**Kick-off: programmable single-syringe pump**

Our laboratory customers feed reactors, cells and spectrometers from ordinary plastic syringes. They need a bench pump that pushes or draws one syringe at a rate typed in on its panel or sent by a computer. It is for laboratory work only, not for patients. We plan 3,000 a year at a works cost of 150 euros, without mains adapter and syringe.

**Syringes, 1 to 60 ml**
- Barrels are 6 to 32 mm outside, with flanges 1 to 4 mm thick.
- Plunger flanges are 1 to 3 mm thick and up to 34 mm across.
- Bores are 4.7 mm for 1 ml, and 26.7 or 29 mm for 60 ml.

**Delivery**
- Empty a full 60 ml syringe of either bore in one stroke.
- Work against 2 bar with any 60 ml syringe.
- Reach 1,800 ml/h from the 26.7 mm bore.
- Meter a 1 ml syringe in steps of 0.05 µl or finer.
- Suction in the line must not pull the plunger in, and pressure must not push it back when power fails.

**Use**
- Changing a syringe takes less than a minute, and no control needs more than 30 N.
- The user can set an end point by hand. On reaching it the pump stops and sounds a warning.

**Place**
- It takes at most 250 x 170 mm of bench, controls included, syringe and plugs aside.
- It weighs at most 2.2 kg with a syringe loaded.
- It works at 10 to 40 °C. Spills on the panel must run off, and it is wiped with water or 70% ethanol.

**Connections**
- 12 V DC, at most 1 A, through a 5.5 x 2.1 mm jack.
- RS-232, passed on from pump to pump, and a nine-pin socket for logic signals and a foot switch.

The designer's answer:

**What the syringes ask**

The 60 ml syringes set both stroke and force. With the 26.7 mm bore the piston area is 560 mm², so 60 ml is 107 mm of travel. With the 29 mm bore it is 660 mm², and 2 bar gives 132 N. I add 24 N for a stiff piston and design for 156 N. Drawing, even a full vacuum gives only 66 N, which the same 24 N brings to 90 N. The cap's load is still set at 80 N, and has to be worked out again.

The 1 ml syringe sets the resolution. Its area is 17.3 mm². A 1/4-20 Acme screw advances 1.27 mm a turn, and a 400-step motor directly on it would give 1.27 / 400 x 17.3 = 0.055 µl a step, which is too coarse. I count whole steps only, since fractions of a step come out uneven under load. A belt from 15 to 28 teeth brings the advance to 0.680 mm a motor turn and the step to 0.03 µl. At 1,800 ml/h the pusher moves 54 mm/min, so the motor turns at only 79 rpm.

**Where the screw and motor go**

The syringe lies on top, in a V, with a pusher block on two rods behind it. A screw directly under the syringe would load the pusher most evenly. But the middle of the pusher has to hold the plunger's flange and whatever clamps it, and a nut below that would lift every syringe. I put the screw beside it. From the rear rod, at 17.5 mm, outward come half a bush (4), a wall (2), the nut's free travel (2.5) and its front (6). That puts the screw 32 mm from the syringe's axis.

The offset costs friction. The pusher's bushes are 25 mm long, and with a friction of 0.15 the nut must push 156 / (1 - 2 x 0.15 x 32 / 25) = 253 N, and about 10 N more for a 60 ml syringe, which lies 20 mm above the rods. It doesn't jam, but shorter bushes would raise this quickly. The couple, 263 x 32 = 8,400 N mm, and the 156 x 20 = 3,100 N mm at right angles to it make 9,000, shared by two 6 mm rods, so each sees about 4,500 / 21.2 = 212 MPa. Hardened 420 stainless yields above 1,000 MPa, so the shafts carry that.

A motor in line with the screw loses at either end. Behind the end plate its 40 mm body makes the pump at least 258 mm long. At the tip end, a 42 mm square motor on the screw's axis cuts about 5 mm into a 32 mm barrel. So the motor hangs under the deck, and the belt rises through the deck into the hollow holder block.

The thrust goes from the pusher into the plunger, through the barrel's flange into the holder, and back through a ball thrust bearing into the screw. The screw is in tension while infusing, so it can't buckle. A second bearing and a wave washer take out its end play. At 263 N the thread needs about 172 N mm, which is 92 at the motor. With belt, bearings and preload I estimate 100 to 150 N mm, against about 220 available.

**Letting go of the thread**

Driving the pusher back 107 mm takes about two minutes at the top delivery rate, and even at twice that speed it uses up the minute allowed for a change, so a fixed nut loses. I use a half nut in acetal, which a 15 N spring holds on the thread. A white button moves it 2 mm off, against 18 N at most, and the pusher slides by hand. Eleven teeth give about 43 mm² of flank, or 6 MPa at full thrust.

A ball screw would run more easily, but pressure would drive it back with the power off, and it costs more. The Acme thread climbs at about 4 degrees and holds as long as friction stays above 0.07.

**Holding any syringe**

A 90-degree V centres every barrel. A sprung clamp presses from above, with 6.5 N on a 6 mm barrel and 19.5 N on a 31 mm one. Lifted 15 mm to park, it needs 26 N. A bent steel retainer closes on the barrel's flange over gaps of 1 to 5 mm. In the pusher, a steel plate pinches the plunger's flange against the cap, with 0 to 4.5 mm between them. That stops siphoning and lets the pump draw.

For the end point, two collars clamp on the front rod: one before the pusher ends delivery, and one behind it ends drawing, which a single collar would leave without an end point. The pusher meets the collar, the motor stalls (once the half nut is locked), a vaned disc on the motor's shaft stops passing its optical sensor, and the controller pauses and sounds the buzzer.

**Steel below, moulded blocks above**

The case is 1.2 mm DC01, laser cut, bent and powder coated: a wedge-shaped cover over a base with sides. The two blanks are about 0.11 m², or 1.0 kg. In 2 mm sheet they would add 0.7 kg and break the mass limit. A moulded case would need two large tools, and the deck has to carry the drive.

End plate, holder, pusher, cap and clamp are PA6-GF30. Milling these hollow shapes from several sides would put machine time on every pump; at 3,000 a year moulds serve the cost better. Moulding asks for even walls near 3 mm, draft, and cores from hidden sides. Moulded bores aren't good enough for rods and bushes, so those are reamed in a jig. Thumbscrews, stem, collars and lead screw are turned stainless, which stands ethanol.

On the panel a clear film runs unbroken over display and lamps, under the printed overlay. The silicone keypad has a bead that seals round the key holes, and steel domes on the board give the click. I expect about 4 N at the finger.

I buy the motor, belt, pulleys, rods, sintered bushes, thrust bearings, switch, jack, display and fasteners. The motor driver chops its current. Two coils at 0.63 A fed through resistors would draw 1.26 A; chopped, they need 2 x 0.63² x 6 = 4.8 W.

**Order of assembly**

The drive is built on the bench. Pusher with plate and half nut goes on the screw, then thrust bearings, holder and pulley, then the rods with the collars, and last the end plate. It is set on the deck and screwed from below. Bracket, belt and motor follow from below, the motor sliding in slots to tension the belt. Then come keypad, boards, ports and wiring, the base with its feet, and the panel films.

**Against the memo**

- Stroke: to be checked with 26.7 mm syringes. The collar behind the pusher leaves 114 mm against 107, which is enough if the plunger's flange stands 10 to 14 mm behind the barrel's when the syringe is empty. A shorter plunger leaves some liquid, and a longer one can't start full; if one turns up, the collars must get narrower. The 29 mm bore needs only 91 mm, so there 10 to 30 mm will do.
- Barrels and flanges: met at both ends of the ranges. On a 6 mm barrel the plunger's flange has room for 17 mm across, enough for a 1 ml syringe.
- 2 bar: missed by calculation, and to be tested once the half nut is locked. The motor has torque enough, but spring and friction fall short of the thread's push on the nut.
- 1,800 ml/h: to be tested.
- Step: met, 0.03 µl.
- Suction and run-back: to be tested with an oiled thread, and with the catch in, since pressure can also push the half nut off. The pinched flange ties the plunger to the pusher, but only friction in the thread holds the pusher.
- Syringe change: to be timed. The teeth drop in over only part of each pitch; elsewhere the user nudges the pusher.
- Hand force: met by calculation at panel, knobs and clamp, with 26 N at most. The button takes 18 N without the nut's catch; with it, the force is still open. The stop collars' set screws take about 2 N m, which would be 40 N on a 50 mm key. So the holder carries a 77 mm one, which pressed 70 mm out takes 2,000 / 70 = 29 N. The torque is a guess, and close to what a 2 mm key bears, so both are to be tested.
- End point: collars are provided for delivery and for drawing, but it is missed by calculation until the half nut is locked. Belt, bearings and preload take up to 150 - 92 = 58 of the motor's 220 N mm, and the other 162 stall only at 263 x 162 / 92 = 463 N on the nut. Unlocked, it jumps off at 15 / (tan 14.5° - 0.15) = 138 N, so the motor runs on and no warning sounds. With the catch in, it is to be tested, including the collars' grip and the end plate's hold in a stall. The collar behind the pusher is 7 mm wide and leaves 121 - 7 = 114 mm of stroke, and 10 to 14 mm for where the plunger's flange of a 26.7 mm syringe may stand.
- Bench space: met, 225 x 151 mm over screw heads, switch, sockets and the parked clamp.
- Mass: such pumps are rated at 1.63 kg, but I estimate nearer 1.9 kg with a syringe. Both are under 2.2; to be weighed.
- Supply: 0.75 A at most by estimate; to be measured.
- Connections: jack and nine-pin socket are provided, and openings for the serial sockets. Those sockets and the buzzer aren't in the model yet and must be added; the signals are to be tested.
- Temperature: to be tested.
- Spills and wiping: the panel is covered, but the holder sits over the deck's openings without a gasket, and the back has open vents. To be tested; if water gets in, the holder needs a gasket and the vents a hood.
- Cost: not costed; parts, moulds and labour must be added up against the 150 euros before release. Moulded blocks, bent sheet and catalogue bearings serve it.

The weakest point is reversal. The nut has 0.1 mm of play in its guide, and the bushes' 0.05 mm lets the pusher tilt by up to 0.13 mm at the screw. That is 0.13 to 0.15 ml on a 60 ml syringe, lost at each change of direction. It comes with a nut that releases by hand, and stays open: the buyer must be asked what loss the customers can bear. If it is less, nut guide and bushes must fit closer.

The teeth's flanks also push the half nut outward, with up to 263 x tan 14.5° = 68 N. Its 15 N spring holds it only with the help of friction. The guide adds 0.15 x 263 = 39 N, which makes 54, and a turning thread adds little, so the nut can jump off. A catch must block its way until the button frees it; its room and the button's force have to be worked out, and that goes first on the test list.

**A half nut that can let go**

The catch isn't yet in the model that follows. It holds up the moulds, and must be in before the pump is released.

design.py (build123d, millimetres) builds the pieces and their assembly, and ends with product, the parts list, where each made piece names the folder of its shop programs. Its other words: bodies: what moves as one, the first standing still; joins: how the copies of a body hold; joints: a tree, each at 0 in the pose drawn; after: joints that move first; holds_by: the pair that keeps a setting, or hand, or load; loose: taken away before the rest moves; couples: gears, screws, belts and cables; followers: pushed along until they touch; springs: their two ends; order: each copy with the way it comes from, and how far; show: about six seconds of the product at work; comes_out: pulls right out; along: threaded on before the wire is fixed; pushed: stays until it is moved on; limbs: a latch, tab or flap that bends as part of its piece; yearly: how many are made in a year; spec: the ratings, loads, sizes and flows of such a product; turn: leaves its place by turning; harnesses: wires and cables with their ends, holds and runs, cut to length. Part 1 of 3:

FILE: design.py
"""Programmable single-syringe pump: a stepper motor turns a lead screw through a belt, and a half nut drives the pusher."""
from math import copysign, cos, pi, radians, sin, sqrt, tan

from build123d import *


# Case
LENGTH, DEPTH, DECK_Z, SHEET, BEND_R = 222, 146, 82, 1.2, 1.2
HEM_Z, LIP_Z, SLOPE = 12, 23, 50
DECK_Y = -DEPTH / 2 + (DECK_Z - LIP_Z) / tan(radians(SLOPE))
BACK_Y = DEPTH / 2 - SHEET
FOOT_H, FOOT_D, FOOT_PITCH = 7, 13, (196, 124)
SIDE_X, SEAM, BASE_LIPS = 109, 0.3, (20, 13.5)
LUG_LEG, LUG_W, LUG_T, LUG_HOLE, LUG_COLLAR = 15.5, 10, 2, 8.8, 1.2
LUG_DECK_Y, LUG_BACK_Z, LUG_SLOPE_S = 31, 48, 39
LUG_X = SIDE_X - SHEET - 0.15  # room for the powder on lug and base
M3_CLEAR, M4_CLEAR, CLINCH_D = 3.4, 4.5, 4.2
VENTS, VENT_PITCH, VENT, VENT_AT = 7, 6.5, (13, 2.5), (33, 65)
FLOOR_VENT_AT = (42, -40)  # under the buzzer: sound and spills get out, and air gets in
ROCKER_AT, ROCKER_HOLE, ROCKER_TILT, JACK_AT = (-84, 58), (12.9, 19.2), 9, (-96, 24)
PORT_X, PORT_Z, PORT_BOARD, PORT_LUGS, PCB = -42, 16.5, (86, 42), 76, 1.6
SERIAL_X, SERIAL_HOLE, SERIAL_PEGS = (9, 25), (13.2, 14.7), (12, -5)
SERIAL_Z = 6.85
LOGIC_X, LOGIC_Z, LOGIC_HOLE, LOGIC_SCREWS, LOGIC_PEG_Y = -15, 6.25, (19.5, 11.4), 25, -5.45
JACK_THREAD = (2.85, 0.635)  # 4-40 UNC
PORT_HOLES = [(side * PORT_LUGS / 2, -LUG_HOLE) for side in (-1, 1)]
LINK_NETS = "+5V GND TX RX TRIGGER DIRECTION EVENT PROGRAM_IN PROGRAM_OUT RUNNING REVERSE"  # from the main board to the port board
TIE_MOUNTS = [(-58, 24), (-18, 12)]

# Inside the bought rocker switch: z from the rocker's pivot
ROCKER_END, ROCKER_STEM, SWITCH_FLOOR = 8, (4.4, 6.4), -10
TOGGLE_D, TOGGLE_L, TOGGLE_NOSE, TOGGLE_TRAVEL = 2.6, 4.5, 0.5, 0.8  # the sprung plunger
BLADE, BLADE_T, BLADE_Z, BLADE_ROOF, BLADE_TILT = (5.6, 4, 2.7), 0.4, -8, 20, 10  # between its horns, wide, and high
TOGGLE_SPRING = dict(wire=0.35, outer=TOGGLE_D, active_coils=8, free_length=8, fitted_length=5.5)
TOGGLE_Z = ((BLADE_Z * cos(radians(BLADE_ROOF + BLADE_TILT)) + BLADE_T + TOGGLE_NOSE) / cos(radians(BLADE_ROOF + BLADE_TILT + ROCKER_TILT))
            - TOGGLE_NOSE + TOGGLE_L)

# Panel: x, and the distance up the slope from the lip
FILM, OVERLAY, OVERLAY_S, LABEL, LABEL_S = 0.25, (157, 50.5), 38.5, (159, 12), 7.2
WINDOW, WINDOW_AT, DISPLAY = (46, 15), (-47.5, 45), (50.8, 22, 4.5)
GASKET, KEY_BEAD = (52.5, 22, 2), (0.6, 0.2)
KEY, KEY_H, KEY_R, KEY_PLAY, KEY_WEB, KEY_SKIN = (14, 8), 3, 1.2, 0.3, 1.5, 0.5
DIGIT_KEYS = [(-65.2 + 12 * i, 22.3) for i in range(4)]
MODE_KEYS = [(-11 + 19 * i, 26.5) for i in range(5)]
KEYS = [Pos(x, s) * Rot(0, 0, 90) for x, s in DIGIT_KEYS] + [Pos(x, s) for x, s in MODE_KEYS]
LAMP_HOLE, LAMPS = 3.4, [(x, 38 + 7 * i) for x in (-18, 1) for i in range(3)] + [(23, 38), (49.7, 38)]
BOARD, BOARD_S, STANDOFF_H, PEG_D, PEG_TIP, PEG_GAP = (160, 62), 34, 7, 6, (2, 1), 0.15
DOME_D, DOME_T, DOME_RISE = 8, 0.06, 0.25  # a snap dome under each key
DOME_FILM, DOME_FILM_S, DOME_POCKET, PEG_HOLE = (152, 18.5), 24.4, DOME_D + 0.2, 5  # two films cage the domes on the board
STANDOFFS = [(x, 8) for x in (-55, 0, 55)] + [(x, 60) for x in (-74, 0, 74)]
DISPLAY_PINS = [(WINDOW_AT[0] + 2.54 * (i - 1.5), 55) for i in range(4)]

# Drive: y from the syringe's axis, z from the deck
AXIS_Y, ROD_Y, ROD_Z, SCREW_Y = 21, 17.5, 16, 32
ROD_X, ROD_L, ROD_D, ROD_BORE, ROD_SEAT = -104, 168, 6, 6.03, 5.97
DRAFT, WALL, RIB, KNURL, CLIP_GROOVE = 1, 3, 1.4, 0.05, 0.75
SCREW_D, LEAD, THREAD_DEPTH, FLANK, ROOT_FLAT = 6.35, 1.27, 0.76, 14.5, 0.4  # 1/4-20 Acme
SCREW_X, SCREW_L, JOURNAL_D, TAIL_L, THREAD_END, RELIEF_D, RELIEF_W = -104, 183, 4.98, 7, 149, 4.7, 2
SHOULDER, LOCK_THREAD, SEAT_D, FLAT_L, FLAT_H = 153.3, (165.8, 170.8), 3.98, 6, 1.5  # M5 for the nut that takes the thrust
BEARING_D, BEARING_L, PRESS = 8, 4, 0.08  # ISO 2795 sintered bushes
THRUST_BEARING, THRUST_SEAT, WASHER_T, THIN_NUT = (5, 12, 4), 4.3, 1, 2.7  # a ball thrust bearing on each side of the holder's wall, preloaded by a wave washer
END_X, END_T, END_Y, END_H, END_SEAT, END_SCREWS = -107, 9, (-31, 44), 23, 6.1, (-26, 24.2)
COLLAR_X, COLLAR_D, COLLAR_W, COLLAR_EDGE = 7, 14, 7, 0.4
REAR_COLLAR_X = END_X + END_T  # it ends drawing, and parks against the end plate
PILOT_D, BOSS_D = 3.6, 8.4  # for the 4.2 screws

HOLDER_X, HOLDER_L, HOLDER_Y, HOLDER_H, THRUST_WALL, VEE_Z = 55, 51, (-35, 46), 31, 4, 14.5
HOLDER_SCREWS = [(13, 9), (42, 37), (42, -26)]
SLOT_W, SLOT_Z, SLOT_END = 16, 18, 9.5
EAR_Z, EAR_L, EAR_RECESS, THUMB_AT, INSERT = 17.5, 15.5, 1.5, (7, 24.5), (5, 6)
KEY_HOLE_AT, KEY_HOLE, HEX_KEY = (35, 3.5), 2.25, (2, 77, 18)  # the rear wall grips the corners of the collars' ISO 2936 key, of the long series
PLATE_T, FLANGE_T, EAR_PLAY, RETAINER_TRAVEL = 2, 2, 0.2, (-3, 1)
EAR_Y = (HOLDER_Y[0] + EAR_RECESS, HOLDER_Y[1] - EAR_RECESS)
STEM_AT, STEM_D = (25.5, -24.5), 7.5
GUIDE_D, TUBE_D, TUBE_BORE, TUBE_Z, SEAT_Z = 8, 13.6, 10.6, -22, 2  # the stem's guide and the spring's tube
CLAMP_Z, CLAMP_W, ARM_Y, ARM_H, NOTCH = 50.5, 15, (-9, 32.5), 6.5, 15
POST, GRIP_H, GRIP_T = (9.5, 18), 24.5, 2.5
CLAMP_LIFT, SPIGOT = 15, (5, 12)
CLIP_Z = TUBE_Z - CLAMP_LIFT
STEM_L = CLAMP_Z - CLIP_Z + 3
CLAMP_SPRING = dict(wire=0.9, outer=10, active_coils=18, free_length=85, fitted_length=SEAT_Z - CLIP_Z)

PUSHER_X, PUSHER_L, CAP_T, PUSHER_Y, PUSHER_Z, PUSHER_WALL = -53.5, 18.5, 3.5, (-31.5, 45), (1, 36), 2.5
BUSH_D, BUSH_NOSE, CAP_VEE = 8, 22.5, (15, 15)
BUSH_L, BUSH_BORE, CAP_FLOOR = 25, 6.05, 1.7
BACKING_D = 6.6  # this hole keeps the screw from bowing away from the half nut
CORNER_SCREWS = [(-27, 4.8), (-27, 30.5), (40.5, 4.8), (40.5, 31.5)]
INNER_SCREWS = [(0, 7.5), (21, 5.5), (26.5, 31.5)]  # they take the plate's pinch and the nut's thrust
CAP_SCREWS = CORNER_SCREWS + INNER_SCREWS
TOP_SLOT, WINDOW_LEAN = [(23, 11.5), (13, 7.5), (4.5, WALL)], 3  # half width, and where each step begins
KNOB_D, KNOB_H, NECK_D, NECK_H, KNOB_BORE, FLUTES, KNOB_Z = 16, 4.5, 9, 3, (5, 5), 16, 31.5
THUMB_COLLAR, THUMB_RELIEF, THUMB_THREAD, PLATE_THREAD = (8, 1), 1.3, (4, 0.7, 8), (5, 0.8, 9.8)  # threads: diameter, pitch and length
PLATE_X, PLATE_NUT = PUSHER_L - FLANGE_T - 0.3 - PLATE_T, (7.1, 10)
PLATE_TRAVEL = (WALL + THUMB_COLLAR[1] + PLATE_NUT[1] - PLATE_T - PLATE_X, FLANGE_T + 0.3)
PIN_Z, PIN_D, PIN_L, RIVET = 19.5, 7.95, 14, (5, 7)  # the plate's guide, level with the smallest syringe
RIB_END = PLATE_X + PLATE_TRAVEL[0] - 0.5
NUT_W, NUT_Z, NUT_FRONT, NUT_GAP, NUT_TRAVEL, TOOTH_FACE, SPRING_Z = 14, (-7.6, 12), 6, 7.4, 2, 0.9, 7.8  # from the screw's axis
NUT_PLAY, CREST_PLAY, TOOTH_TIP, TOOTH_BEVEL = 0.1, 0.1, 0.08, 0.12
NUT_X, NUT_REAR = PUSHER_L - (NUT_W + NUT_PLAY) / 2, PUSHER_Y[1] + NUT_TRAVEL - SCREW_Y
NUT_WAY = (ROD_Z + NUT_Z[0] - 0.25, ROD_Z + NUT_Z[1] + 0.25)
NUT_SPRING = dict(wire=0.7, outer=5.6, active_coils=12, free_length=24, fitted_length=14)
NUT_SEAT_Y, BUTTON, TONGUE, TONGUE_WEB = 23.5, (NUT_W, 31, 3.5), (6, 4.6, 5), 3

MOTOR_X, MOTOR_Y, MOTOR_Z, MOTOR, MOTOR_PCD = 58, 47, 49.3, (42.3, 40), 31  # NEMA 17
MOTOR_SLOT = (-1, 4.5)  # lowered, the motor tensions the belt; raised, it lets the belt over its pulley's flange
TEETH, BELT_PITCH, BELT_X, BELT_W, BELT_T = (15, 28), 2.032, 67.3, 6.35, 0.5  # MXL
PULLEY_R = [n * BELT_PITCH / (2 * pi) - BELT_T / 2 for n in TEETH]
BELT_WINDOW, BELT_WINDOW_AT = (21, 25), (76, 51)  # past the screw's end, so that belt and set screw are reached from below
BRACKET_Y, BRACKET_END, TAB_H, DISC_X, DISC_D, SENSOR_EARS = (25, 69), 103, 18, 81.4, 42, 21
DISC_HUB, SHAFT_D, SHAFT_FLAT = 6.2, 5, 2
ADVANCE = LEAD * TEETH[0] / TEETH[1] / 360  # mm for a degree of the motor

BARREL_D, BORE_D, BARREL_L, PLUNGER_D, PISTON_X, PISTON_L = 31, 29, 114, 34, 90, 11  # 60 ml, of the wide kind
SYRINGE_Z = VEE_Z + BARREL_D / sqrt(2)
PLUNGER_X = PUSHER_X + PLATE_X + PLATE_T + 0.15

UP = (Align.CENTER, Align.CENTER, Align.MIN)
DOWN = (Align.CENTER, Align.CENTER, Align.MAX)
PANEL = Plane((0, -DEPTH / 2, LIP_Z), x_dir=(1, 0, 0), z_dir=(0, -sin(radians(SLOPE)), cos(radians(SLOPE))))
BACK = Plane.XZ.offset(-DEPTH / 2)


def span(u0, u1, v0, v1, radius=0, mode=Mode.ADD):
    """A rectangle between its edges."""
    with Locations(((u0 + u1) / 2, (v0 + v1) / 2)):
        RectangleRounded(abs(u1 - u0), abs(v1 - v0), radius, mode=mode) if radius else Rectangle(abs(u1 - u0), abs(v1 - v0), mode=mode)


def vee(bottom, half, rise, mode=Mode.ADD):
    """A V that opens upward from its point."""
    Polygon((0, bottom), (half, bottom + rise), (-half, bottom + rise), align=None, mode=mode)


def turned(*profile):
    """A body of revolution about Z from (radius, z) corners."""
    with BuildPart() as body:
        with BuildSketch(Plane.XZ):
            Polygon(*profile, align=None)
        revolve(axis=Axis.Z)
    return body.part


def tube(outer, bore, z0, z1):
    return turned((bore / 2, z0), (outer / 2, z0), (outer / 2, z1), (bore / 2, z1))


def cored(d, depth):
    """A hole with draft, d at its mouth: upward from its place, or downward if the depth is negative."""
    Cone(d / 2, d / 2 - abs(depth) * tan(radians(DRAFT / 2)), abs(depth), rotation=(180 * (depth < 0), 0, 0), align=UP, mode=Mode.SUBTRACT)


def wedge(inset, bottom, radius):
    """The case's section, so far inside its skin."""
    front, top = -DEPTH / 2 + inset, DECK_Z - inset
    with BuildSketch() as section:
        Polygon((front, bottom), (-front, bottom), (-front, top), (DECK_Y + inset * tan(radians(SLOPE / 2)), top),
                (front, LIP_Z - inset * tan(radians(45 - SLOPE / 2))), align=None)
        fillet(section.vertices().filter_by_position(Axis.Y, bottom + 1, DECK_Z + 1), radius)
    return section.sketch


def channel(u0, u1, floor, heights, t):
    """The section of a sheet that is bent into a U."""
    with BuildSketch() as section:
        span(u0, u1, floor, floor + 200, BEND_R + t)
        span(u0 + t, u1 - t, floor + t, floor + 200, BEND_R, Mode.SUBTRACT)
        span(u0, (u0 + u1) / 2, heights[0], floor + 201, mode=Mode.SUBTRACT)
        span((u0 + u1) / 2, u1, heights[1], floor + 201, mode=Mode.SUBTRACT)
    return section.sketch


def angle(leg_u, leg_v, t):
    """The section of a sheet that is bent into an L, its outer corner at the origin."""
    with BuildSketch() as section:
        span(0, 200, 0, 200, BEND_R + t)
        span(t, 200, t, 200, BEND_R, Mode.SUBTRACT)
        span(0, leg_u, 0, leg_v, mode=Mode.INTERSECT)
    return section.sketch


def vents(centre):
    with Locations(centre), GridLocations(VENT_PITCH, 0, VENTS, 1):
        SlotOverall(*VENT, rotation=90)


def key_openings():
    with BuildSketch() as openings:
        with Locations(*KEYS):
            RectangleRounded(KEY[0] + 2 * KEY_PLAY, KEY[1] + 2 * KEY_PLAY, KEY_R + KEY_PLAY)
    return openings.sketch


def panel_openings():
    """Window, keys and lamps, alike in cover and overlay."""
    with BuildSketch() as openings:
        add(key_openings())
        with Locations(WINDOW_AT):
            RectangleRounded(*WINDOW, 1)
        with Locations(*LAMPS):
            Circle(LAMP_HOLE / 2)
    return openings.sketch


# Where a lug meets the cover: the point under it, and the way inward
LUG_SEATS = [(Vector(0, LUG_DECK_Y, DECK_Z - SHEET), Vector(0, 0, -1)), (Vector(0, BACK_Y, LUG_BACK_Z), Vector(0, -1, 0)),
             (PANEL.from_local_coords((0, LUG_SLOPE_S, -SHEET)), -PANEL.z_dir)]
SIDE_SCREWS = [seat + inward * LUG_HOLE for seat, inward in LUG_SEATS]
DECK_SCREWS = [(HOLDER_X + x, AXIS_Y + y) for x, y in HOLDER_SCREWS] + [(END_X + END_T / 2, AXIS_Y + y) for y in END_SCREWS]
PORT_SCREWS = [(PORT_X + x, PORT_Z + LUG_HOLE) for x, y in PORT_HOLES]


def make_cover():
    with BuildPart() as cover:
        with BuildSketch(Plane.YZ):
            add(wedge(0, HEM_Z, BEND_R + SHEET))
            add(wedge(SHEET, 0, BEND_R), mode=Mode.SUBTRACT)
        extrude(amount=LENGTH / 2, both=True)
        with BuildSketch(PANEL):
            add(panel_openings())
            with Locations(*STANDOFFS):
                Circle(CLINCH_D / 2)
        extrude(amount=-SHEET, mode=Mode.SUBTRACT)
        with BuildSketch(Plane.XY.offset(DECK_Z)):
            with Locations(*DECK_SCREWS):
                Circle(M4_CLEAR / 2)
            with Locations((HOLDER_X + STEM_AT[0], AXIS_Y + STEM_AT[1])):
                Circle(TUBE_D / 2 + 0.5)
            with Locations(BELT_WINDOW_AT):
                RectangleRounded(*BELT_WINDOW, 2)
        extrude(amount=-SHEET, mode=Mode.SUBTRACT)
        with BuildSketch(BACK):
            vents(VENT_AT)
            with Locations(ROCKER_AT):
                Rectangle(*ROCKER_HOLE)
            with Locations(JACK_AT):
                Circle(4.1)  # DC jack 5.5 x 2.1
            with Locations(*PORT_SCREWS):
                Circle(M3_CLEAR / 2)
            with Locations(*[(PORT_X + x, PORT_Z + SERIAL_Z) for x in SERIAL_X]):  # RJ14
                Rectangle(*SERIAL_HOLE)
            with Locations((PORT_X + LOGIC_X, PORT_Z + LOGIC_Z)):  # DE-9
                RectangleRounded(*LOGIC_HOLE, 2)
                with GridLocations(LOGIC_SCREWS, 0, 2, 1):
                    Circle(1.55)
        extrude(amount=SHEET, mode=Mode.SUBTRACT)
    return cover.part


def make_base():
    lip_y, bend = BACK_Y - SEAM, BEND_R + SHEET
    with BuildPart() as base:
        with BuildSketch(Plane.XZ):
            add(channel(-SIDE_X, SIDE_X, FOOT_H, (HEM_Z, HEM_Z), SHEET))
        extrude(amount=lip_y - bend, both=True)
        with BuildSketch(Plane.YZ):
            add(channel(-lip_y, lip_y, FOOT_H, BASE_LIPS, SHEET))
        extrude(amount=SIDE_X - bend, both=True)
        with BuildSketch(Plane.YZ.offset(SIDE_X - SHEET), Plane.YZ.offset(-SIDE_X)):
            add(wedge(SHEET + SEAM, FOOT_H + bend + SHEET, BEND_R))
        extrude(amount=SHEET)
        with BuildSketch(Plane.YZ):
            with Locations(*[(p.Y, p.Z) for p in SIDE_SCREWS]):
                Circle(1.9)
        extrude(amount=SIDE_X, both=True, mode=Mode.SUBTRACT)
        with GridLocations(*FOOT_PITCH, 2, 2):
            Hole(CLINCH_D / 2, FOOT_H + SHEET)
        with BuildSketch(Plane.XY.offset(FOOT_H)):
            vents(FLOOR_VENT_AT)
        extrude(amount=SHEET, mode=Mode.SUBTRACT)
    return base.part


def lug(*collars):
    """An angle with tapped M3 collars"""
    with BuildPart() as body:
        with BuildSketch():
            add(angle(LUG_LEG, LUG_LEG, LUG_T))
        extrude(amount=LUG_W / 2, both=True)
        with Locations(Plane((0, LUG_HOLE, 0), z_dir=(1, 0, 0)), *collars):
            Cylinder((3 + LUG_T) / 2, LUG_T + LUG_COLLAR, align=UP)
            Hole(1.5, LUG_T + LUG_COLLAR)
    return body.part


def make_side_lug():
    """One leg stays plain for its spot weld."""
    return lug()


def make_port_lug():
    return lug(Plane((LUG_HOLE, 0, 0), z_dir=(0, 1, 0)))


def make_foot():
    with BuildPart() as foot:
        Cone(FOOT_D / 2 - 0.5, FOOT_D / 2, FOOT_H, align=UP)
        fillet(foot.edges().sort_by(Axis.Z)[0], 1.5)
        with Locations(Rot(180, 0, 0)):
            CounterBoreHole(1.6, 3.2, 4)
    return foot.part


def panel_film(openings):
    with BuildPart() as film:
        with BuildSketch():
            with Locations((0, OVERLAY_S)):
                RectangleRounded(*OVERLAY, 1)
            add(openings, mode=Mode.SUBTRACT)
        extrude(amount=FILM)
    return film.part


def make_overlay():
    return panel_film(panel_openings())


def make_window():
    """A clear film, bonded between cover and overlay: it is unbroken over display and lamps, so that spills run off."""
    return panel_film(key_openings())


def make_display_gasket():
    """A foam frame that the cover squeezes on the display's rim"""
    with BuildPart() as gasket:
        with BuildSketch():
            RectangleRounded(*GASKET[:2], 1)
            RectangleRounded(*WINDOW, 1, mode=Mode.SUBTRACT)
        extrude(amount=GASKET[2])
    return gasket.part


def make_label():
    with BuildPart() as label:
        with BuildSketch():
            RectangleRounded(*LABEL, 3)
        extrude(amount=FILM)
    return label.part


def make_keypad():
    """Nine keys on thin webs, z = 0 against the cover; a peg under each snaps its dome."""
    depth, room = STANDOFF_H - SHEET, (KEY[0] + 2 * KEY_WEB, KEY[1] + 2 * KEY_WEB)
    with BuildPart() as keypad:
        with BuildSketch() as mat:
            for keys, (w, h) in ((DIGIT_KEYS, room[::-1]), (MODE_KEYS, room)):
                span(keys[0][0] - w / 2 - 1.6, keys[-1][0] + w / 2 + (5 if keys is DIGIT_KEYS else 1.6), keys[0][1] - h / 2 - 1.6, keys[0][1] + h / 2 + 1.6, 1)
        extrude(amount=-depth)
        with BuildSketch():  # a bead that seals on the cover
            offset(mat.sketch, -0.5)
            offset(mat.sketch, -0.5 - KEY_BEAD[0], mode=Mode.SUBTRACT)
        extrude(amount=KEY_BEAD[1])
        with BuildSketch(Plane.XY.offset(-depth)):
            with Locations(*KEYS):
                RectangleRounded(*room, KEY_R + KEY_WEB)
        extrude(amount=depth - KEY_SKIN, mode=Mode.SUBTRACT)
        with BuildSketch():
            with Locations(*KEYS):
                RectangleRounded(*KEY, KEY_R)
        extrude(amount=SHEET + KEY_H, taper=5)
        fillet(keypad.edges().group_by(Axis.Z)[-1], 0.5)
        with Locations(*KEYS):
            tip, end = PEG_TIP[0] / 2, DOME_RISE + DOME_T + PEG_GAP - depth
            add(turned((0, end), (tip, end), (tip + PEG_TIP[1], end + PEG_TIP[1]), (PEG_D / 2, end + PEG_TIP[1]), (PEG_D / 2, 0), (0, 0)))
        with Locations((0, DOME_FILM_S, -depth)):  # room for the domes' films
            Box(DOME_FILM[0], DOME_FILM[1] + 2 * KEY_PLAY, 2 * FILM, align=UP, mode=Mode.SUBTRACT)
    return keypad.part


def dome_crown(rim):
    """A stub with a dome's curve for its top, which ends at z = rim."""
    with BuildPart() as stub:
        with BuildSketch(Plane.XZ):
            with BuildLine():
                crown = TangentArc((0, rim + DOME_RISE), (DOME_D / 2, rim), tangent=(1, 0))
                Polyline(crown @ 1, (DOME_D / 2, -DOME_D), (0, -DOME_D), crown @ 0)
            make_face()
        revolve(axis=Axis.Z)
    return stub.part


def make_key_dome():
    """Its rim stands on a ring of the board, and its crown snaps through onto the pad inside"""
    with BuildPart() as dome:
        add(dome_crown(DOME_T))
        add(dome_crown(0), mode=Mode.SUBTRACT)
    return dome.part


def dome_film(hole):
    with BuildPart() as film:
        with BuildSketch():
            with Locations((0, DOME_FILM_S)):
                RectangleRounded(*DOME_FILM, 1)
            with Locations(*KEYS):
                Circle(hole / 2, mode=Mode.SUBTRACT)
        extrude(amount=FILM)
    return film.part


def make_dome_spacer():
    """Adhesive on both faces; its pockets centre the domes on their pads"""
    return dome_film(DOME_POCKET)


def make_dome_keeper():
    """It laps over the domes, and lets the pegs through"""
    return dome_film(PEG_HOLE)


def make_main_board():
    with BuildPart() as board:
        with BuildSketch():
            with Locations((0, BOARD_S)):
                RectangleRounded(*BOARD, 2)
            with Locations(*STANDOFFS):
                Circle(1.6, mode=Mode.SUBTRACT)
            with Locations(*DISPLAY_PINS):
                Circle(0.5, mode=Mode.SUBTRACT)
        extrude(amount=PCB)
    return board.part


def make_port_board():
    """y = 0 at the inside of the back wall"""
    with BuildPart() as board:
        with BuildSketch():
            span(-PORT_BOARD[0] / 2, PORT_BOARD[0] / 2, -PORT_BOARD[1], -0.5, 1)
            with Locations(*PORT_HOLES, *[(LOGIC_X + side * LOGIC_SCREWS / 2, LOGIC_PEG_Y) for side in (-1, 1)]):
                Circle(1.6, mode=Mode.SUBTRACT)
            with Locations(*[(x, SERIAL_PEGS[1]) for x in SERIAL_X]), GridLocations(SERIAL_PEGS[0], 0, 2, 1):  # the sockets' pegs
                Circle(1.15, mode=Mode.SUBTRACT)
        extrude(amount=PCB)
    return board.part


def make_end_plate():
    r = ROD_SEAT / 2  # the rods' chamfers bottom where the reamer stops
    seat = turned((0, 0), (r, 0), (r, 0.5 - END_SEAT), (r - 0.08, 0.5 - END_SEAT), (r - 0.08, -END_SEAT), (0, -END_SEAT - 0.6 * r))
    with BuildPart() as plate:
        with BuildSketch():
            span(0, END_T, *END_Y, 1.5)
        extrude(amount=END_H, taper=DRAFT / 2)
        fillet(plate.edges().group_by(Axis.Z)[-1], 1)
        low = ROD_Z - BEARING_D / 2 - 2
        for y0, y1, depth in ((-22, -13.5, low), (-12, 12, END_H - 2.5), (13.5, 20, low), (28.5, 35.5, low)):  # cored from below
            with BuildSketch():
                span(2.5, END_T - 2.5, y0, y1, 1)
            extrude(amount=depth, taper=DRAFT / 2, mode=Mode.SUBTRACT)
        with Locations(*[(END_T / 2, y) for y in (*END_SCREWS, END_Y[1] - END_T / 2)]):  # two for screws, one against sink
            cored(PILOT_D, END_H - 3)
        with Locations(Plane.YZ.offset(END_T)):
            with Locations((-ROD_Y, ROD_Z), (ROD_Y, ROD_Z)):
                add(seat, mode=Mode.SUBTRACT)
            with Locations((SCREW_Y, ROD_Z)):
                Hole(BEARING_D / 2)
    return plate.part


def holder_body(wall=0):
    """The holder's outer shape, or the room so far inside it."""
    with BuildPart() as body:
        with BuildSketch():
            span(-5, HOLDER_L - wall, HOLDER_Y[0] + wall, HOLDER_Y[1] - wall, 1 if wall else 2.5)
        extrude(amount=HOLDER_H - wall, taper=DRAFT)
        if not wall:
            fillet(body.edges().group_by(Axis.Z)[-1], 1)
        with BuildSketch(Plane.YZ):
            vee(VEE_Z - wall * sqrt(2), 30, 30)
        extrude(amount=HOLDER_L, both=True, mode=Mode.SUBTRACT)
        with BuildSketch(Plane.XY.offset(SLOT_Z - wall)):
            span(STEM_AT[0] - SLOT_W / 2 - wall, STEM_AT[0] + SLOT_W / 2 + wall, HOLDER_Y[0] - 5, SLOT_END + wall)
        extrude(amount=HOLDER_H, taper=-DRAFT, mode=Mode.SUBTRACT)
        split(bisect_by=Plane((wall * THRUST_WALL / WALL, 0, ROD_Z), z_dir=(1, 0, -tan(radians(DRAFT / 2)) if wall else 0)))
    return body.part


def ear_recess(side):
    """The flat seat of the retainer's front (0) or rear (1) ear."""
    with BuildPart() as recess:
        with BuildSketch(Plane.XZ.offset(-EAR_Y[side])):
            span(-5, EAR_L + 1.5, EAR_Z - 0.5, HOLDER_H + 5, 3)
        extrude(amount=30 * (1 - 2 * side))
    return recess.part


def make_holder():
    """The V block, hollow from below: it carries the screw's thrust bearings and covers the pulley."""
    with BuildPart() as inside:
        with Locations(*HOLDER_SCREWS):
            Cone(BOSS_D / 2 - 0.15, BOSS_D / 2 + 0.15, HOLDER_H, align=UP)
        with BuildSketch(Plane.XY.offset(1)):
            for x, y in HOLDER_SCREWS[1:]:
                span(x, HOLDER_L, y - RIB / 2, y + RIB / 2)
        extrude(amount=HOLDER_H, taper=-DRAFT / 2)
        with BuildSketch(Plane.XY.offset(ROD_Z - 4)):  # the rods' stops; the front one leads the collar's force into the slot's floor
            for y in (-ROD_Y, ROD_Y):
                span(ROD_X + ROD_L - HOLDER_X + 0.05, STEM_AT[0] - SLOT_W / 2 - 1.5, y - 1, y + 1)
        extrude(amount=HOLDER_H, taper=-DRAFT / 2)
        with BuildSketch(Plane.XY.offset(THUMB_AT[1] - 4)):
            for y, inward in zip(EAR_Y, (1, -1)):
                span(1, THUMB_AT[0] + 4.2, y - inward * 2, y + inward * (INSERT[1] + 0.5))
        extrude(amount=HOLDER_H, taper=-DRAFT)
        with BuildSketch(Plane.XZ.offset(-SCREW_Y)):  # a square seat for the inner thrust bearing
            low, high = ROD_Z - THRUST_BEARING[1] / 2, ROD_Z + THRUST_BEARING[1] / 2
            Polygon((0, low), (THRUST_SEAT, low), (THRUST_SEAT, high), (THRUST_SEAT + 0.2, HOLDER_H), (0, HOLDER_H), align=None)
        extrude(amount=THRUST_BEARING[1] / 2 + 0.5, both=True)
        add(holder_body(WALL - 0.5), mode=Mode.INTERSECT)
    with BuildPart() as holder:
        add(holder_body())
        add(holder_body(WALL), mode=Mode.SUBTRACT)
        add(inside.part)
        with Locations(STEM_AT):  # the front wall is eased round the tube, and a rib ties the two
            Cone(TUBE_D / 2 + 1.8, TUBE_D / 2 + 1.5, SLOT_Z - WALL, align=UP, mode=Mode.SUBTRACT)
        with BuildSketch(Plane.XY.offset(1)):
            span(STEM_AT[0] - RIB / 2, STEM_AT[0] + RIB / 2, HOLDER_Y[0] + 1.5, STEM_AT[1])
        extrude(amount=SLOT_Z - WALL, taper=-DRAFT)
        with Locations((*STEM_AT, TUBE_Z)):
            Cone(TUBE_D / 2 - 0.25, TUBE_D / 2 + 0.2, SLOT_Z - TUBE_Z - 1, align=UP)
            Cone(TUBE_BORE / 2 + 0.15, TUBE_BORE / 2 - 0.15, SEAT_Z - TUBE_Z, align=UP, mode=Mode.SUBTRACT)
        with Locations((*STEM_AT, SEAT_Z)):
            cored(GUIDE_D, SLOT_Z - SEAT_Z)
        for x, y in HOLDER_SCREWS:
            with Locations((x, y)):
                cored(PILOT_D, min(HOLDER_H - WALL, VEE_Z + abs(y) - 6))
        for side, y in enumerate(EAR_Y):
            add(ear_recess(side), mode=Mode.SUBTRACT)
            with Locations(Plane.XZ.offset(-y)), Locations(THUMB_AT):
                Hole(INSERT[0] / 2, INSERT[1] + 1)
        with Locations(Plane.XZ.offset(-HOLDER_Y[1])), Locations(KEY_HOLE_AT):
            Hole(KEY_HOLE / 2, WALL + 1)
        with Locations(Plane.YZ):
            with Locations((-ROD_Y, ROD_Z), (ROD_Y, ROD_Z)):
                Hole(ROD_SEAT / 2, THRUST_WALL + 1)
            with Locations((SCREW_Y, ROD_Z)):
                Hole(BEARING_D / 2, THRUST_WALL + 1)
    return holder.part


def make_retainer():
    """A U that straddles the holder, and presses the barrel's flange against it."""
    back, y0, y1, bend = -FLANGE_T - PLATE_T, EAR_Y[0] - EAR_PLAY - PLATE_T, EAR_Y[1] + EAR_PLAY + PLATE_T, BEND_R + PLATE_T
    with BuildPart() as retainer:
        with BuildSketch(Plane((0, 0, HOLDER_H), x_dir=(0, 1, 0), z_dir=(0, 0, -1))):
            add(channel(y0, y1, back, (EAR_L, EAR_L), PLATE_T))
        extrude(amount=HOLDER_H - EAR_Z)
        fillet(retainer.edges().filter_by(Axis.Y).group_by(Axis.X)[-1], 3)
        with BuildSketch(Plane.YZ.offset(back)):
            span(y0 + bend, y1 - bend, 1.5, HOLDER_H - 5, 1.5)
        extrude(amount=PLATE_T)
        with BuildSketch(Plane.YZ):
            vee(VEE_Z - 0.5, 30, 30)
            for y, d in ((-ROD_Y, COLLAR_D), (ROD_Y, ROD_D), (SCREW_Y, THRUST_BEARING[1])):  # the collar parks in it, so that short plungers go home
                with Locations((y, ROD_Z)):
                    Circle(d / 2 + 0.6)
        extrude(amount=back, mode=Mode.SUBTRACT)
        with BuildSketch(Plane.XZ):
            with Locations((THUMB_AT[0] - sum(RETAINER_TRAVEL) / 2, THUMB_AT[1])):
                SlotOverall(4 + RETAINER_TRAVEL[1] - RETAINER_TRAVEL[0], 4.4)
        extrude(amount=y1, both=True, mode=Mode.SUBTRACT)
    return retainer.part


def make_clamp():
    """Arm, post and finger grip, about the stem's axis; the notch under the arm sits on the barrel."""
    notch_z = SYRINGE_Z + BARREL_D / 2 / cos(radians(NOTCH)) - CLAMP_Z
    notch_w, barrel = notch_z / tan(radians(NOTCH)), -STEM_AT[1]
    with BuildPart() as clamp:
        with BuildSketch(Plane.YZ):
            Polygon((ARM_Y[0], 0), (barrel - notch_w, 0), (barrel, notch_z), (barrel + notch_w, 0), (ARM_Y[1], 0), (ARM_Y[1], ARM_H),
                    (POST[1] / 2, ARM_H), (POST[1] / 2, GRIP_H), (ARM_Y[0], GRIP_H), align=None)
        extrude(amount=CLAMP_W / 2, taper=DRAFT)
        mirror(about=Plane.YZ)
        with BuildSketch(Plane.XZ):
            for side in (-1, 1):
                span(side * POST[0] / 2, side * CLAMP_W, ARM_H + 0.1, GRIP_H - GRIP_T, 1.2)
        extrude(amount=POST[1], both=True, mode=Mode.SUBTRACT)
        with Locations((0, 0, GRIP_H)), GridLocations(CLAMP_W + 2 * (16 - 1.5), 0, 2, 1):  # finger scallops
            Cylinder(16, 10, mode=Mode.SUBTRACT)
        for y0, y1, width, depth in ((10.5, ARM_Y[1] - 2.5, 10, 4), (4, 7.2, 5.5, GRIP_H - 3), (-7.2, -4, 5.5, GRIP_H - 3)):  # cored from below
            with BuildSketch():
                span(-width / 2, width / 2, y0, y1, 1)
            extrude(amount=depth, taper=DRAFT, mode=Mode.SUBTRACT)
        Hole(SPIGOT[0] / 2, GRIP_H - 3)
    return clamp.part


def make_clamp_stem():
    """z = 0 at the shoulder; the spigot is knurled, the groove takes a DIN 6799 6 clip."""
    r, spigot, groove = STEM_D / 2, (SPIGOT[0] + KNURL) / 2, CLIP_Z - CLAMP_Z
    return turned((0, -STEM_L), (r - 0.5, -STEM_L), (r, 0.5 - STEM_L), (r, groove - CLIP_GROOVE), (3, groove - CLIP_GROOVE), (3, groove), (r, groove),
                  (r, 0), (spigot, 0), (spigot, SPIGOT[1] - 0.5), (spigot - 0.5, SPIGOT[1]), (0, SPIGOT[1]))


def make_knob():
    """z = 0 at the neck's face."""
    with BuildPart() as knob:
        with BuildSketch(Plane.XY.offset(NECK_H)):
            Circle(KNOB_D / 2)
            with PolarLocations(KNOB_D / 2 + 0.5, FLUTES, 180 / FLUTES):
                Circle(1, mode=Mode.SUBTRACT)
        extrude(amount=KNOB_H, taper=DRAFT)
        add(turned((0, NECK_H), (KNOB_D / 2 + 1, NECK_H), (KNOB_D / 2 + 1, NECK_H + KNOB_H - 2), (KNOB_D / 2 - 1, NECK_H + KNOB_H), (0, NECK_H + KNOB_H)), mode=Mode.INTERSECT)
        Cylinder(NECK_D / 2, NECK_H, align=UP)
        add(tube(KNOB_D - 4, NECK_D + 0.4, NECK_H, NECK_H + 2), mode=Mode.SUBTRACT)
        Hole(KNOB_BORE[0] / 2, KNOB_BORE[1])
    return knob.part


def thumbscrew(journal, thread):
    """z = 0 at the collar's face toward the thread; over it a journal, and a knurled spigot for the knob."""
    spigot, collar, h, r, length = (KNOB_BORE[0] + KNURL) / 2, THUMB_COLLAR[0] / 2, THUMB_COLLAR[1], thread[0] / 2, thread[2]
    top = h + journal + KNOB_BORE[1] - (0 if journal else 0.3)
    return turned((0, -length), (r - 0.5, -length), (r, 0.5 - length), (r, -THUMB_RELIEF), (r - 0.5, -THUMB_RELIEF), (r - 0.5, 0), (collar, 0), (collar, h),
                  (spigot, h), (spigot, top - 0.4), (spigot - 0.4, top), (0, top))


def make_retainer_screw():
    return thumbscrew(0, THUMB_THREAD)


def make_plate_screw():
    return thumbscrew(WALL + 0.2, PLATE_THREAD)


def pusher_outline(inset=0):
    span(PUSHER_Y[0] + inset, PUSHER_Y[1] - inset, PUSHER_Z[0] + inset, PUSHER_Z[1] - inset, 1 if inset else 1.5)


def pusher_windows():
    """The half nut's way, and the stepped slot in the top for the anti-siphon plate and its nut."""
    with BuildPart() as windows:
        with BuildSketch(Plane.YZ.offset(PUSHER_L)):
            span(NUT_SEAT_Y, PUSHER_Y[1] + 2, *NUT_WAY)
        extrude(amount=-NUT_W - NUT_PLAY, taper=DRAFT / 2)
        with BuildSketch(Plane.YZ.offset(PUSHER_L - NUT_W - 0.4)):  # lead-in
            span(PUSHER_Y[1] - 0.6, PUSHER_Y[1] + 2, *NUT_WAY)
        extrude(amount=NUT_W + 0.4, taper=-WINDOW_LEAN)
        for half, start in TOP_SLOT:
            with BuildSketch(Plane.YZ.offset(start)):
                span(-half, half, PUSHER_Z[1] - 3.5, PUSHER_Z[1] + 1)
            extrude(amount=PUSHER_L - start, taper=-WINDOW_LEAN)
    return windows.part


def make_pusher():
    """Open toward the syringe, where the cap closes it; x = 0 at its closed face."""
    mouth, room, (nut_z0, nut_z1) = Plane.YZ.offset(PUSHER_L), PUSHER_L - WALL, NUT_WAY
    y0, y1, z0, z1 = PUSHER_Y[0] + 1.5, PUSHER_Y[1] - 1.5, PUSHER_Z[0] + 1.5, PUSHER_Z[1] - 1.5
    with BuildPart() as pusher:
        with BuildSketch(mouth):
            pusher_outline()
        extrude(amount=-PUSHER_L, taper=DRAFT)
        fillet(pusher.edges().group_by(Axis.X)[0], 1)
        with BuildSketch(mouth):
            pusher_outline(PUSHER_WALL)
        extrude(amount=-room, taper=DRAFT, mode=Mode.SUBTRACT)
        guide = (NUT_SEAT_Y - 1.8, y1, nut_z0 - 1.8, nut_z1 + 1.8)  # guide, ribs and bosses
        ribs = [(y - 0.9, y + 0.9, z0, ROD_Z) for y in (-ROD_Y, INNER_SCREWS[1][0])] + [(-0.9, 0.9, z0, INNER_SCREWS[0][1])] + [(y0, -ROD_Y, ROD_Z - 0.9, ROD_Z + 0.9)]
        corners = [(y - copysign(2.4, y), y0 if y < 0 else y1, z + copysign(2.6, ROD_Z - z), z0 if z < ROD_Z else z1) for y, z in CORNER_SCREWS]
        for edges in (guide, *ribs, *corners, (INNER_SCREWS[2][0] - 2.4, INNER_SCREWS[2][0] + 2.4, nut_z1 + 1, z1)):
            with BuildSketch(mouth):
                span(*edges)
            extrude(amount=-room, taper=-DRAFT / 2)
        for edges in ((y0, guide[0] + 1, KNOB_Z - 7, KNOB_Z - 5), (-7, -5, KNOB_Z - 6, z1), (5, 7, KNOB_Z - 6, z1)):  # behind the plate's screw, which takes the thrust
            with BuildSketch(Plane.YZ.offset(WALL)):
                span(*edges)
            extrude(amount=RIB_END - WALL, taper=DRAFT / 2)
        with Locations(Plane.YZ.offset(WALL)), Locations((0, PIN_Z)):
            Cone(BUSH_D / 2 + 2.1, BUSH_D / 2 + 2, RIB_END - WALL, align=UP)
        with Locations(mouth):
            with Locations((-ROD_Y, ROD_Z), (ROD_Y, ROD_Z)):
                Cone(BUSH_D / 2 + 1.95, BUSH_D / 2 + 1.8, room, align=DOWN)
            with Locations(*INNER_SCREWS[:2]):
                Cone(2.55, 2.4, room, align=DOWN)
        add(pusher_windows(), mode=Mode.SUBTRACT)
        with BuildSketch(mouth):
            span(NUT_SEAT_Y + 0.5, PUSHER_Y[1] - PUSHER_WALL, nut_z0 + 0.9, ROD_Z + 5.5)
            span(NUT_SEAT_Y + 0.5, PUSHER_Y[1] - PUSHER_WALL, ROD_Z + 7.2, nut_z1 - 0.9)
        extrude(amount=-room, taper=DRAFT / 2, mode=Mode.SUBTRACT)
        with Locations(mouth):
            with Locations((-ROD_Y, ROD_Z), (ROD_Y, ROD_Z), (0, PIN_Z)):
                Hole(BUSH_D / 2)
            with Locations((SCREW_Y, ROD_Z)):
                Hole(BACKING_D / 2)
            with Locations((0, KNOB_Z)):
                Hole(KNOB_BORE[0] / 2 + 0.25)
            with Locations(*CAP_SCREWS):
                cored(1.9, 2 - room)
    return pusher.part


def make_pusher_cap():
    with BuildPart() as cap:
        with BuildSketch(Plane.YZ):
            pusher_outline()
        extrude(amount=CAP_T)
        fillet(cap.edges().group_by(Axis.X)[-1], 0.8)
        with BuildSketch(Plane.YZ):
            vee(CAP_VEE[0], CAP_VEE[1], PUSHER_Z[1] - CAP_VEE[0] + 0.1)
            with Locations((-ROD_Y, ROD_Z), (ROD_Y, ROD_Z), (SCREW_Y, ROD_Z)):
                Circle(BUSH_D / 2 + 0.15)
        extrude(amount=CAP_T, mode=Mode.SUBTRACT)
        with Locations(Plane.YZ.offset(CAP_T)), Locations(*CAP_SCREWS):
            CounterBoreHole(1.25, 2.25, CAP_T - CAP_FLOOR)
    return cap.part


def make_siphon_plate():
    """Pinches the plunger's flange against the cap: its screw takes the thrust, its guide pin the moment."""
    wing, foot = ROD_Z + BUSH_D / 2 + 2.3, PIN_Z - 8
    with BuildPart() as plate:
        with BuildSketch() as outline:
            Polygon((-10, foot), (10, foot), (10, wing), (20.5, wing), (20.5, 35), (6, 38.5), (-6, 38.5), (-20.5, 35), (-20.5, wing), (-10, wing), align=None)
            fillet(outline.vertices(), 1.5)
            with Locations((0, KNOB_Z)):
                Circle(PLATE_NUT[0] / 2, mode=Mode.SUBTRACT)
        extrude(amount=PLATE_T)
        with Locations((0, PIN_Z, PLATE_T)):
            CounterSinkHole(RIVET[0] / 2, RIVET[1] / 2, counter_sink_angle=90)
    return plate.part


def make_guide_pin(tail=0):
    """z = 0 at its shoulder."""
    r, shank, head = PIN_D / 2, RIVET[0] / 2, RIVET[1] / 2
    end = [(shank - 0.02, 0), (shank - 0.02, tail), (0, tail)] if tail else [(shank, 0), (shank, PLATE_T - head + shank), (head, PLATE_T), (0, PLATE_T)]
    return turned((0, -PIN_L), (r - 0.4, -PIN_L), (r, 0.4 - PIN_L), (r, 0), *end)


def flank(height, play=0):
    """A point of the thread's groove, so far above its root: radius and half width."""
    return SCREW_D / 2 - THREAD_DEPTH + height, (ROOT_FLAT - play) / 2 + height * tan(radians(FLANK))


def thread_turn(*side):
    """One right-hand turn, starting on +X, of a section that has these corners on each side."""
    with BuildPart() as turn:
        with BuildSketch(Plane.XZ):
            Polygon(*[(r, -w) for r, w in side], *side[::-1], align=None)
        sweep(path=Helix(LEAD, LEAD, side[0][0]), is_frenet=True)
    return turn.part


THREAD_START = TAIL_L - 2 + (PUSHER_X + NUT_X - SCREW_X - TAIL_L + 2) % LEAD  # a groove meets the middle of the nut


def make_lead_screw():
    r, journal, seat, relief = SCREW_D / 2, JOURNAL_D / 2, SEAT_D / 2, RELIEF_D / 2
    with BuildPart() as screw:
        add(turned((0, 0), (seat - 0.3, 0), (seat, 0.3), (seat, TAIL_L), (r, TAIL_L + r - seat), (r, THREAD_END), (relief, THREAD_END),
                   (relief, THREAD_END + RELIEF_W), (r, THREAD_END + RELIEF_W), (r, SHOULDER), (journal, SHOULDER), (journal, LOCK_THREAD[1] - journal + seat),
                   (seat, LOCK_THREAD[1]), (seat, SCREW_L - 0.3), (seat - 0.3, SCREW_L), (0, SCREW_L)))
        with Locations((0, FLAT_H, SCREW_L)):  # flat for the pulley's set screw
            Box(SCREW_D, 1, FLAT_L, align=(Align.CENTER, Align.MIN, Align.MAX), mode=Mode.SUBTRACT)
        turns = int((THREAD_END + RELIEF_W - 0.43 - THREAD_START) / LEAD)
        with Locations(*[(0, 0, THREAD_START + i * LEAD) for i in range(turns)]):
            add(thread_turn(flank(0), flank(THREAD_DEPTH + 0.1)), mode=Mode.SUBTRACT)
    return screw.part


def make_half_nut():
    """About the screw's axis Z: the teeth lie on +X, two legs pass the screw to the button, and -Y is up"""
    r, front = SCREW_D / 2, Plane.YZ.offset(NUT_FRONT)
    with BuildPart() as gap:
        with BuildSketch(Plane.YZ.offset(TOOTH_FACE)):
            Rectangle(NUT_GAP, 2 * NUT_W)
        extrude(amount=-NUT_FRONT - NUT_REAR, taper=-DRAFT / 2)
    with BuildPart() as scallop:
        Cylinder(r + CREST_PLAY, NUT_W + 6)
        with Locations(*[(0, 0, i * LEAD) for i in range(-7, 7)]):  # the spring seats the teeth on both flanks, and their bevelled tips find the groove
            add(thread_turn((flank(CREST_PLAY)[0], TOOTH_TIP / 2), flank(CREST_PLAY + TOOTH_BEVEL, 0.02), flank(THREAD_DEPTH + 0.2, 0.02)), mode=Mode.SUBTRACT)
    with BuildPart() as nut:
        with BuildSketch(front):
            span(-NUT_Z[1], -NUT_Z[0], -NUT_W / 2, NUT_W / 2, 0.8)
        extrude(amount=-NUT_FRONT - NUT_REAR, taper=DRAFT / 2)
        add([gap.part, scallop.part], mode=Mode.SUBTRACT)
        with Locations(front), Locations((-SPRING_Z, 0)):
            cored(NUT_SPRING["outer"] + 0.5, SCREW_Y - NUT_FRONT - NUT_SEAT_Y - NUT_SPRING["fitted_length"])
        with BuildSketch(Plane.YZ.offset(-NUT_REAR)):
            with Locations((-SPRING_Z, 0)):
                RectangleRounded(TONGUE[1] + 0.2, TONGUE[0] + 0.2, 1.1)
        extrude(amount=TONGUE[2], taper=DRAFT / 2, mode=Mode.SUBTRACT)
        with Locations(Plane.YZ.offset(TONGUE[2] + TONGUE_WEB + 2 - NUT_REAR)), Locations((-SPRING_Z, 0)):  # the button's screw lies under the spring
            CounterBoreHole(1.25, 2.2, 2, TONGUE_WEB + 3)
    return nut.part


def make_nut_button():
    """z = 0 on the nut's legs, y = 0 level with the screw"""
    width, height, thick = BUTTON
    with BuildPart() as button:
        with BuildSketch() as face:
            span(-width / 2, width / 2, -13, height - 13)
            fillet(face.vertices().group_by(Axis.Y)[-1], width / 2 - 0.5)
            fillet(face.vertices().group_by(Axis.Y)[0], 1.5)
        extrude(amount=thick, taper=DRAFT)
        fillet(button.edges().group_by(Axis.Z)[-1], 1)
        with BuildSketch():
            with Locations((0, SPRING_Z)):
                RectangleRounded(*TONGUE[:2], 1)
        extrude(amount=-TONGUE[2], taper=DRAFT / 2)
        with Locations((0, SPRING_Z, -TONGUE[2])):
            cored(1.85, TONGUE[2] + 2.2)
    return button.part


def make_stop_collar():
    with BuildPart() as collar:
        Cylinder(COLLAR_D / 2, COLLAR_W, align=UP)
        chamfer(collar.edges().filter_by(GeomType.CIRCLE), COLLAR_EDGE)
        Hole(ROD_BORE / 2)
        with Locations(Plane((0, 0, COLLAR_W / 2), z_dir=(0, -1, 0))):
            Cylinder(2, COLLAR_D, align=UP, mode=Mode.SUBTRACT)  # M4
    return collar.part


def make_motor_bracket():
    """In the product's frame: a foot under the deck, a slotted plate for the motor, and a tab for the sensor"""
    top, (y0, y1), bend = DECK_Z - SHEET, BRACKET_Y, BEND_R + PLATE_T
    with BuildPart() as bracket:
        with BuildSketch(Plane((MOTOR_X, y0, top), x_dir=(1, 0, 0), z_dir=(0, 1, 0))):
            add(angle(BRACKET_END - MOTOR_X, top - MOTOR_Z + 23, PLATE_T))
        extrude(amount=y1 - y0)
        chamfer(bracket.edges().filter_by(Axis.Z).group_by(Axis.X)[-1].sort_by(Axis.Y)[0], 25)
        with BuildSketch(Plane((MOTOR_X, y0 - bend, MOTOR_Z))):
            add(angle(DISC_X + 15 - MOTOR_X, bend + 1, PLATE_T))
        extrude(amount=TAB_H / 2, both=True)
        with BuildSketch(Plane.XY.offset(top)):
            with Locations(*DECK_SCREWS[:2]):
                Circle(M4_CLEAR / 2)
            with Locations(BELT_WINDOW_AT):
                RectangleRounded(*BELT_WINDOW, 2)
        extrude(amount=-PLATE_T, mode=Mode.SUBTRACT)
        with BuildSketch(Plane.YZ.offset(MOTOR_X)):
            with Locations((MOTOR_Y, MOTOR_Z + sum(MOTOR_SLOT) / 2)):
                SlotCenterToCenter(MOTOR_SLOT[1] - MOTOR_SLOT[0], 22.5, rotation=90)
                with GridLocations(MOTOR_PCD, MOTOR_PCD, 2, 2):
                    SlotCenterToCenter(MOTOR_SLOT[1] - MOTOR_SLOT[0], M3_CLEAR, rotation=90)
        extrude(amount=PLATE_T, mode=Mode.SUBTRACT)
        with BuildSketch(Plane.XZ.offset(bend - y0)):
            with Locations((DISC_X, MOTOR_Z)):
                Rectangle(13.4, 7)
                with GridLocations(SENSOR_EARS, 0, 2, 1):
                    Circle(1.5)  # M3
        extrude(amount=-PLATE_T, mode=Mode.SUBTRACT)
    return bracket.part


def make_stall_disc():
    """Twelve vanes that pass the sensor; its D-shaped bore is pressed on the motor's shaft, flush with the end"""
    with BuildPart() as disc:
        with BuildSketch():
            Circle(DISC_D / 2)
            with PolarLocations(DISC_D / 2, 12, 15):
                Rectangle(10, 4.5, mode=Mode.SUBTRACT)
        extrude(amount=0.6, both=True)
        with BuildSketch():
            Circle(4.5)
        extrude(amount=-DISC_HUB, taper=DRAFT)
        with BuildSketch():
            Circle((SHAFT_D - PRESS) / 2)
            span(-SHAFT_D, SHAFT_D, SHAFT_FLAT - PRESS / 2, SHAFT_D, mode=Mode.SUBTRACT)
        extrude(amount=DISC_HUB, both=True, mode=Mode.SUBTRACT)
        chamfer(disc.faces().sort_by(Axis.Z)[0].inner_wires()[0].edges(), 0.4)
    return disc.part

def make_spring(spring):
    return tube(spring["outer"], spring["outer"] - 2 * spring["wire"], 0, spring["fitted_length"])


# Bought parts

def make_guide_rod():
    r = ROD_D / 2
    return turned((0, 0), (r - 0.5, 0), (r, 0.5), (r, ROD_L - 0.5), (r - 0.5, ROD_L), (0, ROD_L))


def make_bush(bore, outer, length):
    """An oil-filled sintered sleeve, its bore as it is once pressed in."""
    r = (outer + PRESS) / 2
    return turned((bore / 2, 0), (r - 0.3, 0), (r, 0.3), (r, length - 0.3), (r - 0.3, length), (bore / 2, length))


def make_thrust_race():
    """The washer of a ball thrust bearing that stands still."""
    return tube(THRUST_BEARING[1], THRUST_BEARING[0] + 0.2, 0, 1.2)


def make_thrust_bearing():
    bore, outer, width = THRUST_BEARING
    return tube(outer - 1, bore + 1, 1.2, width - 1.2) + tube(outer - 0.2, bore, width - 1.2, width)


def make_hex_key():
    """Its long arm runs from the corner along Z, its short one along X."""
    flats, long, short = HEX_KEY
    with BuildPart() as key:
        with BuildLine():
            FilletPolyline((0, 0, long - flats / 2), (0, 0, 0), (short - flats / 2, 0, 0), radius=1.5 * flats)
        with BuildSketch(Plane.XY.offset(long - flats / 2)):
            RegularPolygon(flats / 2, 6, major_radius=False, rotation=30)
        sweep()
    return key.part


def make_barrel():
    """z = 0 at the flange's face toward the tip, and -Y is up. The tip is an ISO 80369-7 male Luer lock, without its collar's thread"""
    r, bore, end = BARREL_D / 2, BORE_D / 2, BARREL_L
    with BuildPart() as barrel:
        with BuildSketch():
            Ellipse(23, 17.5)
        extrude(amount=-FLANGE_T)
        add(turned((0, 0), (r, 0), (r, end), (5, end + 4.5), (5, end + 13), (4, end + 13), (4, end + 6), (2.26, end + 6), (1.975, end + 15.5), (0, end + 15.5)))
        add(turned((0, -FLANGE_T), (bore, -FLANGE_T), (bore, end - 0.7), (1, end + 4.5), (1, end + 16), (0, end + 16)), mode=Mode.SUBTRACT)
        for arc, marks in ((36, [ml for ml in range(61) if ml % 5]), (52, range(0, 61, 5))):
            with BuildSketch(Plane.XZ.rotated((0, 0, -112))):
                span(r - 0.15, r + 1, -0.2, 0.2)
            tick = revolve(axis=Axis.Z, revolution_arc=arc, mode=Mode.PRIVATE)
            with Locations(*[(0, 0, end - 0.7 - ml * 1000 / (pi * bore ** 2)) for ml in marks]):
                add(tick, mode=Mode.SUBTRACT)
    return barrel.part


def make_plunger():
    """z = 0 at the thumb flange's outer face."""
    length, rib = PISTON_X - PLUNGER_X, BORE_D / 2 - 0.5
    with BuildPart() as plunger:
        Cylinder(PLUNGER_D / 2, FLANGE_T, align=UP)
        fillet(plunger.edges().filter_by(GeomType.CIRCLE), 0.6)
        with BuildSketch(Plane.XZ, Plane.YZ):
            Polygon((-10, 1), (10, 1), (10, 6), (rib, 45), (rib, length), (-rib, length), (-rib, 45), (-10, 6), align=None)
        extrude(amount=0.7, both=True)
        add(turned((0, length - 1.5), (rib, length - 1.5), (rib, length), (8, length), (8, length + 4), (11, length + 4), (11, length + 7), (0, length + 7)))
    return plunger.part


def make_piston():
    r = BORE_D / 2 + 0.1
    return turned((8, 0), (r, 0), (r, 2.5), (r - 0.7, 3.5), (r - 0.7, PISTON_L - 3.5), (r, PISTON_L - 2.5), (r, PISTON_L), (0, PISTON_L + 5.5), (0, 7), (11, 7), (11, 4), (8, 4))


def make_motor():
    with BuildPart() as motor:
        Box(MOTOR[0], MOTOR[0], MOTOR[1], align=DOWN)
        chamfer(motor.edges().filter_by(Axis.Z), 4)
        Cylinder(11, 2, align=UP)
        Hole(2.55, MOTOR[1] - 4)
        with GridLocations(MOTOR_PCD, MOTOR_PCD, 2, 2):
            Hole(1.5, 4.5)
    return motor.part
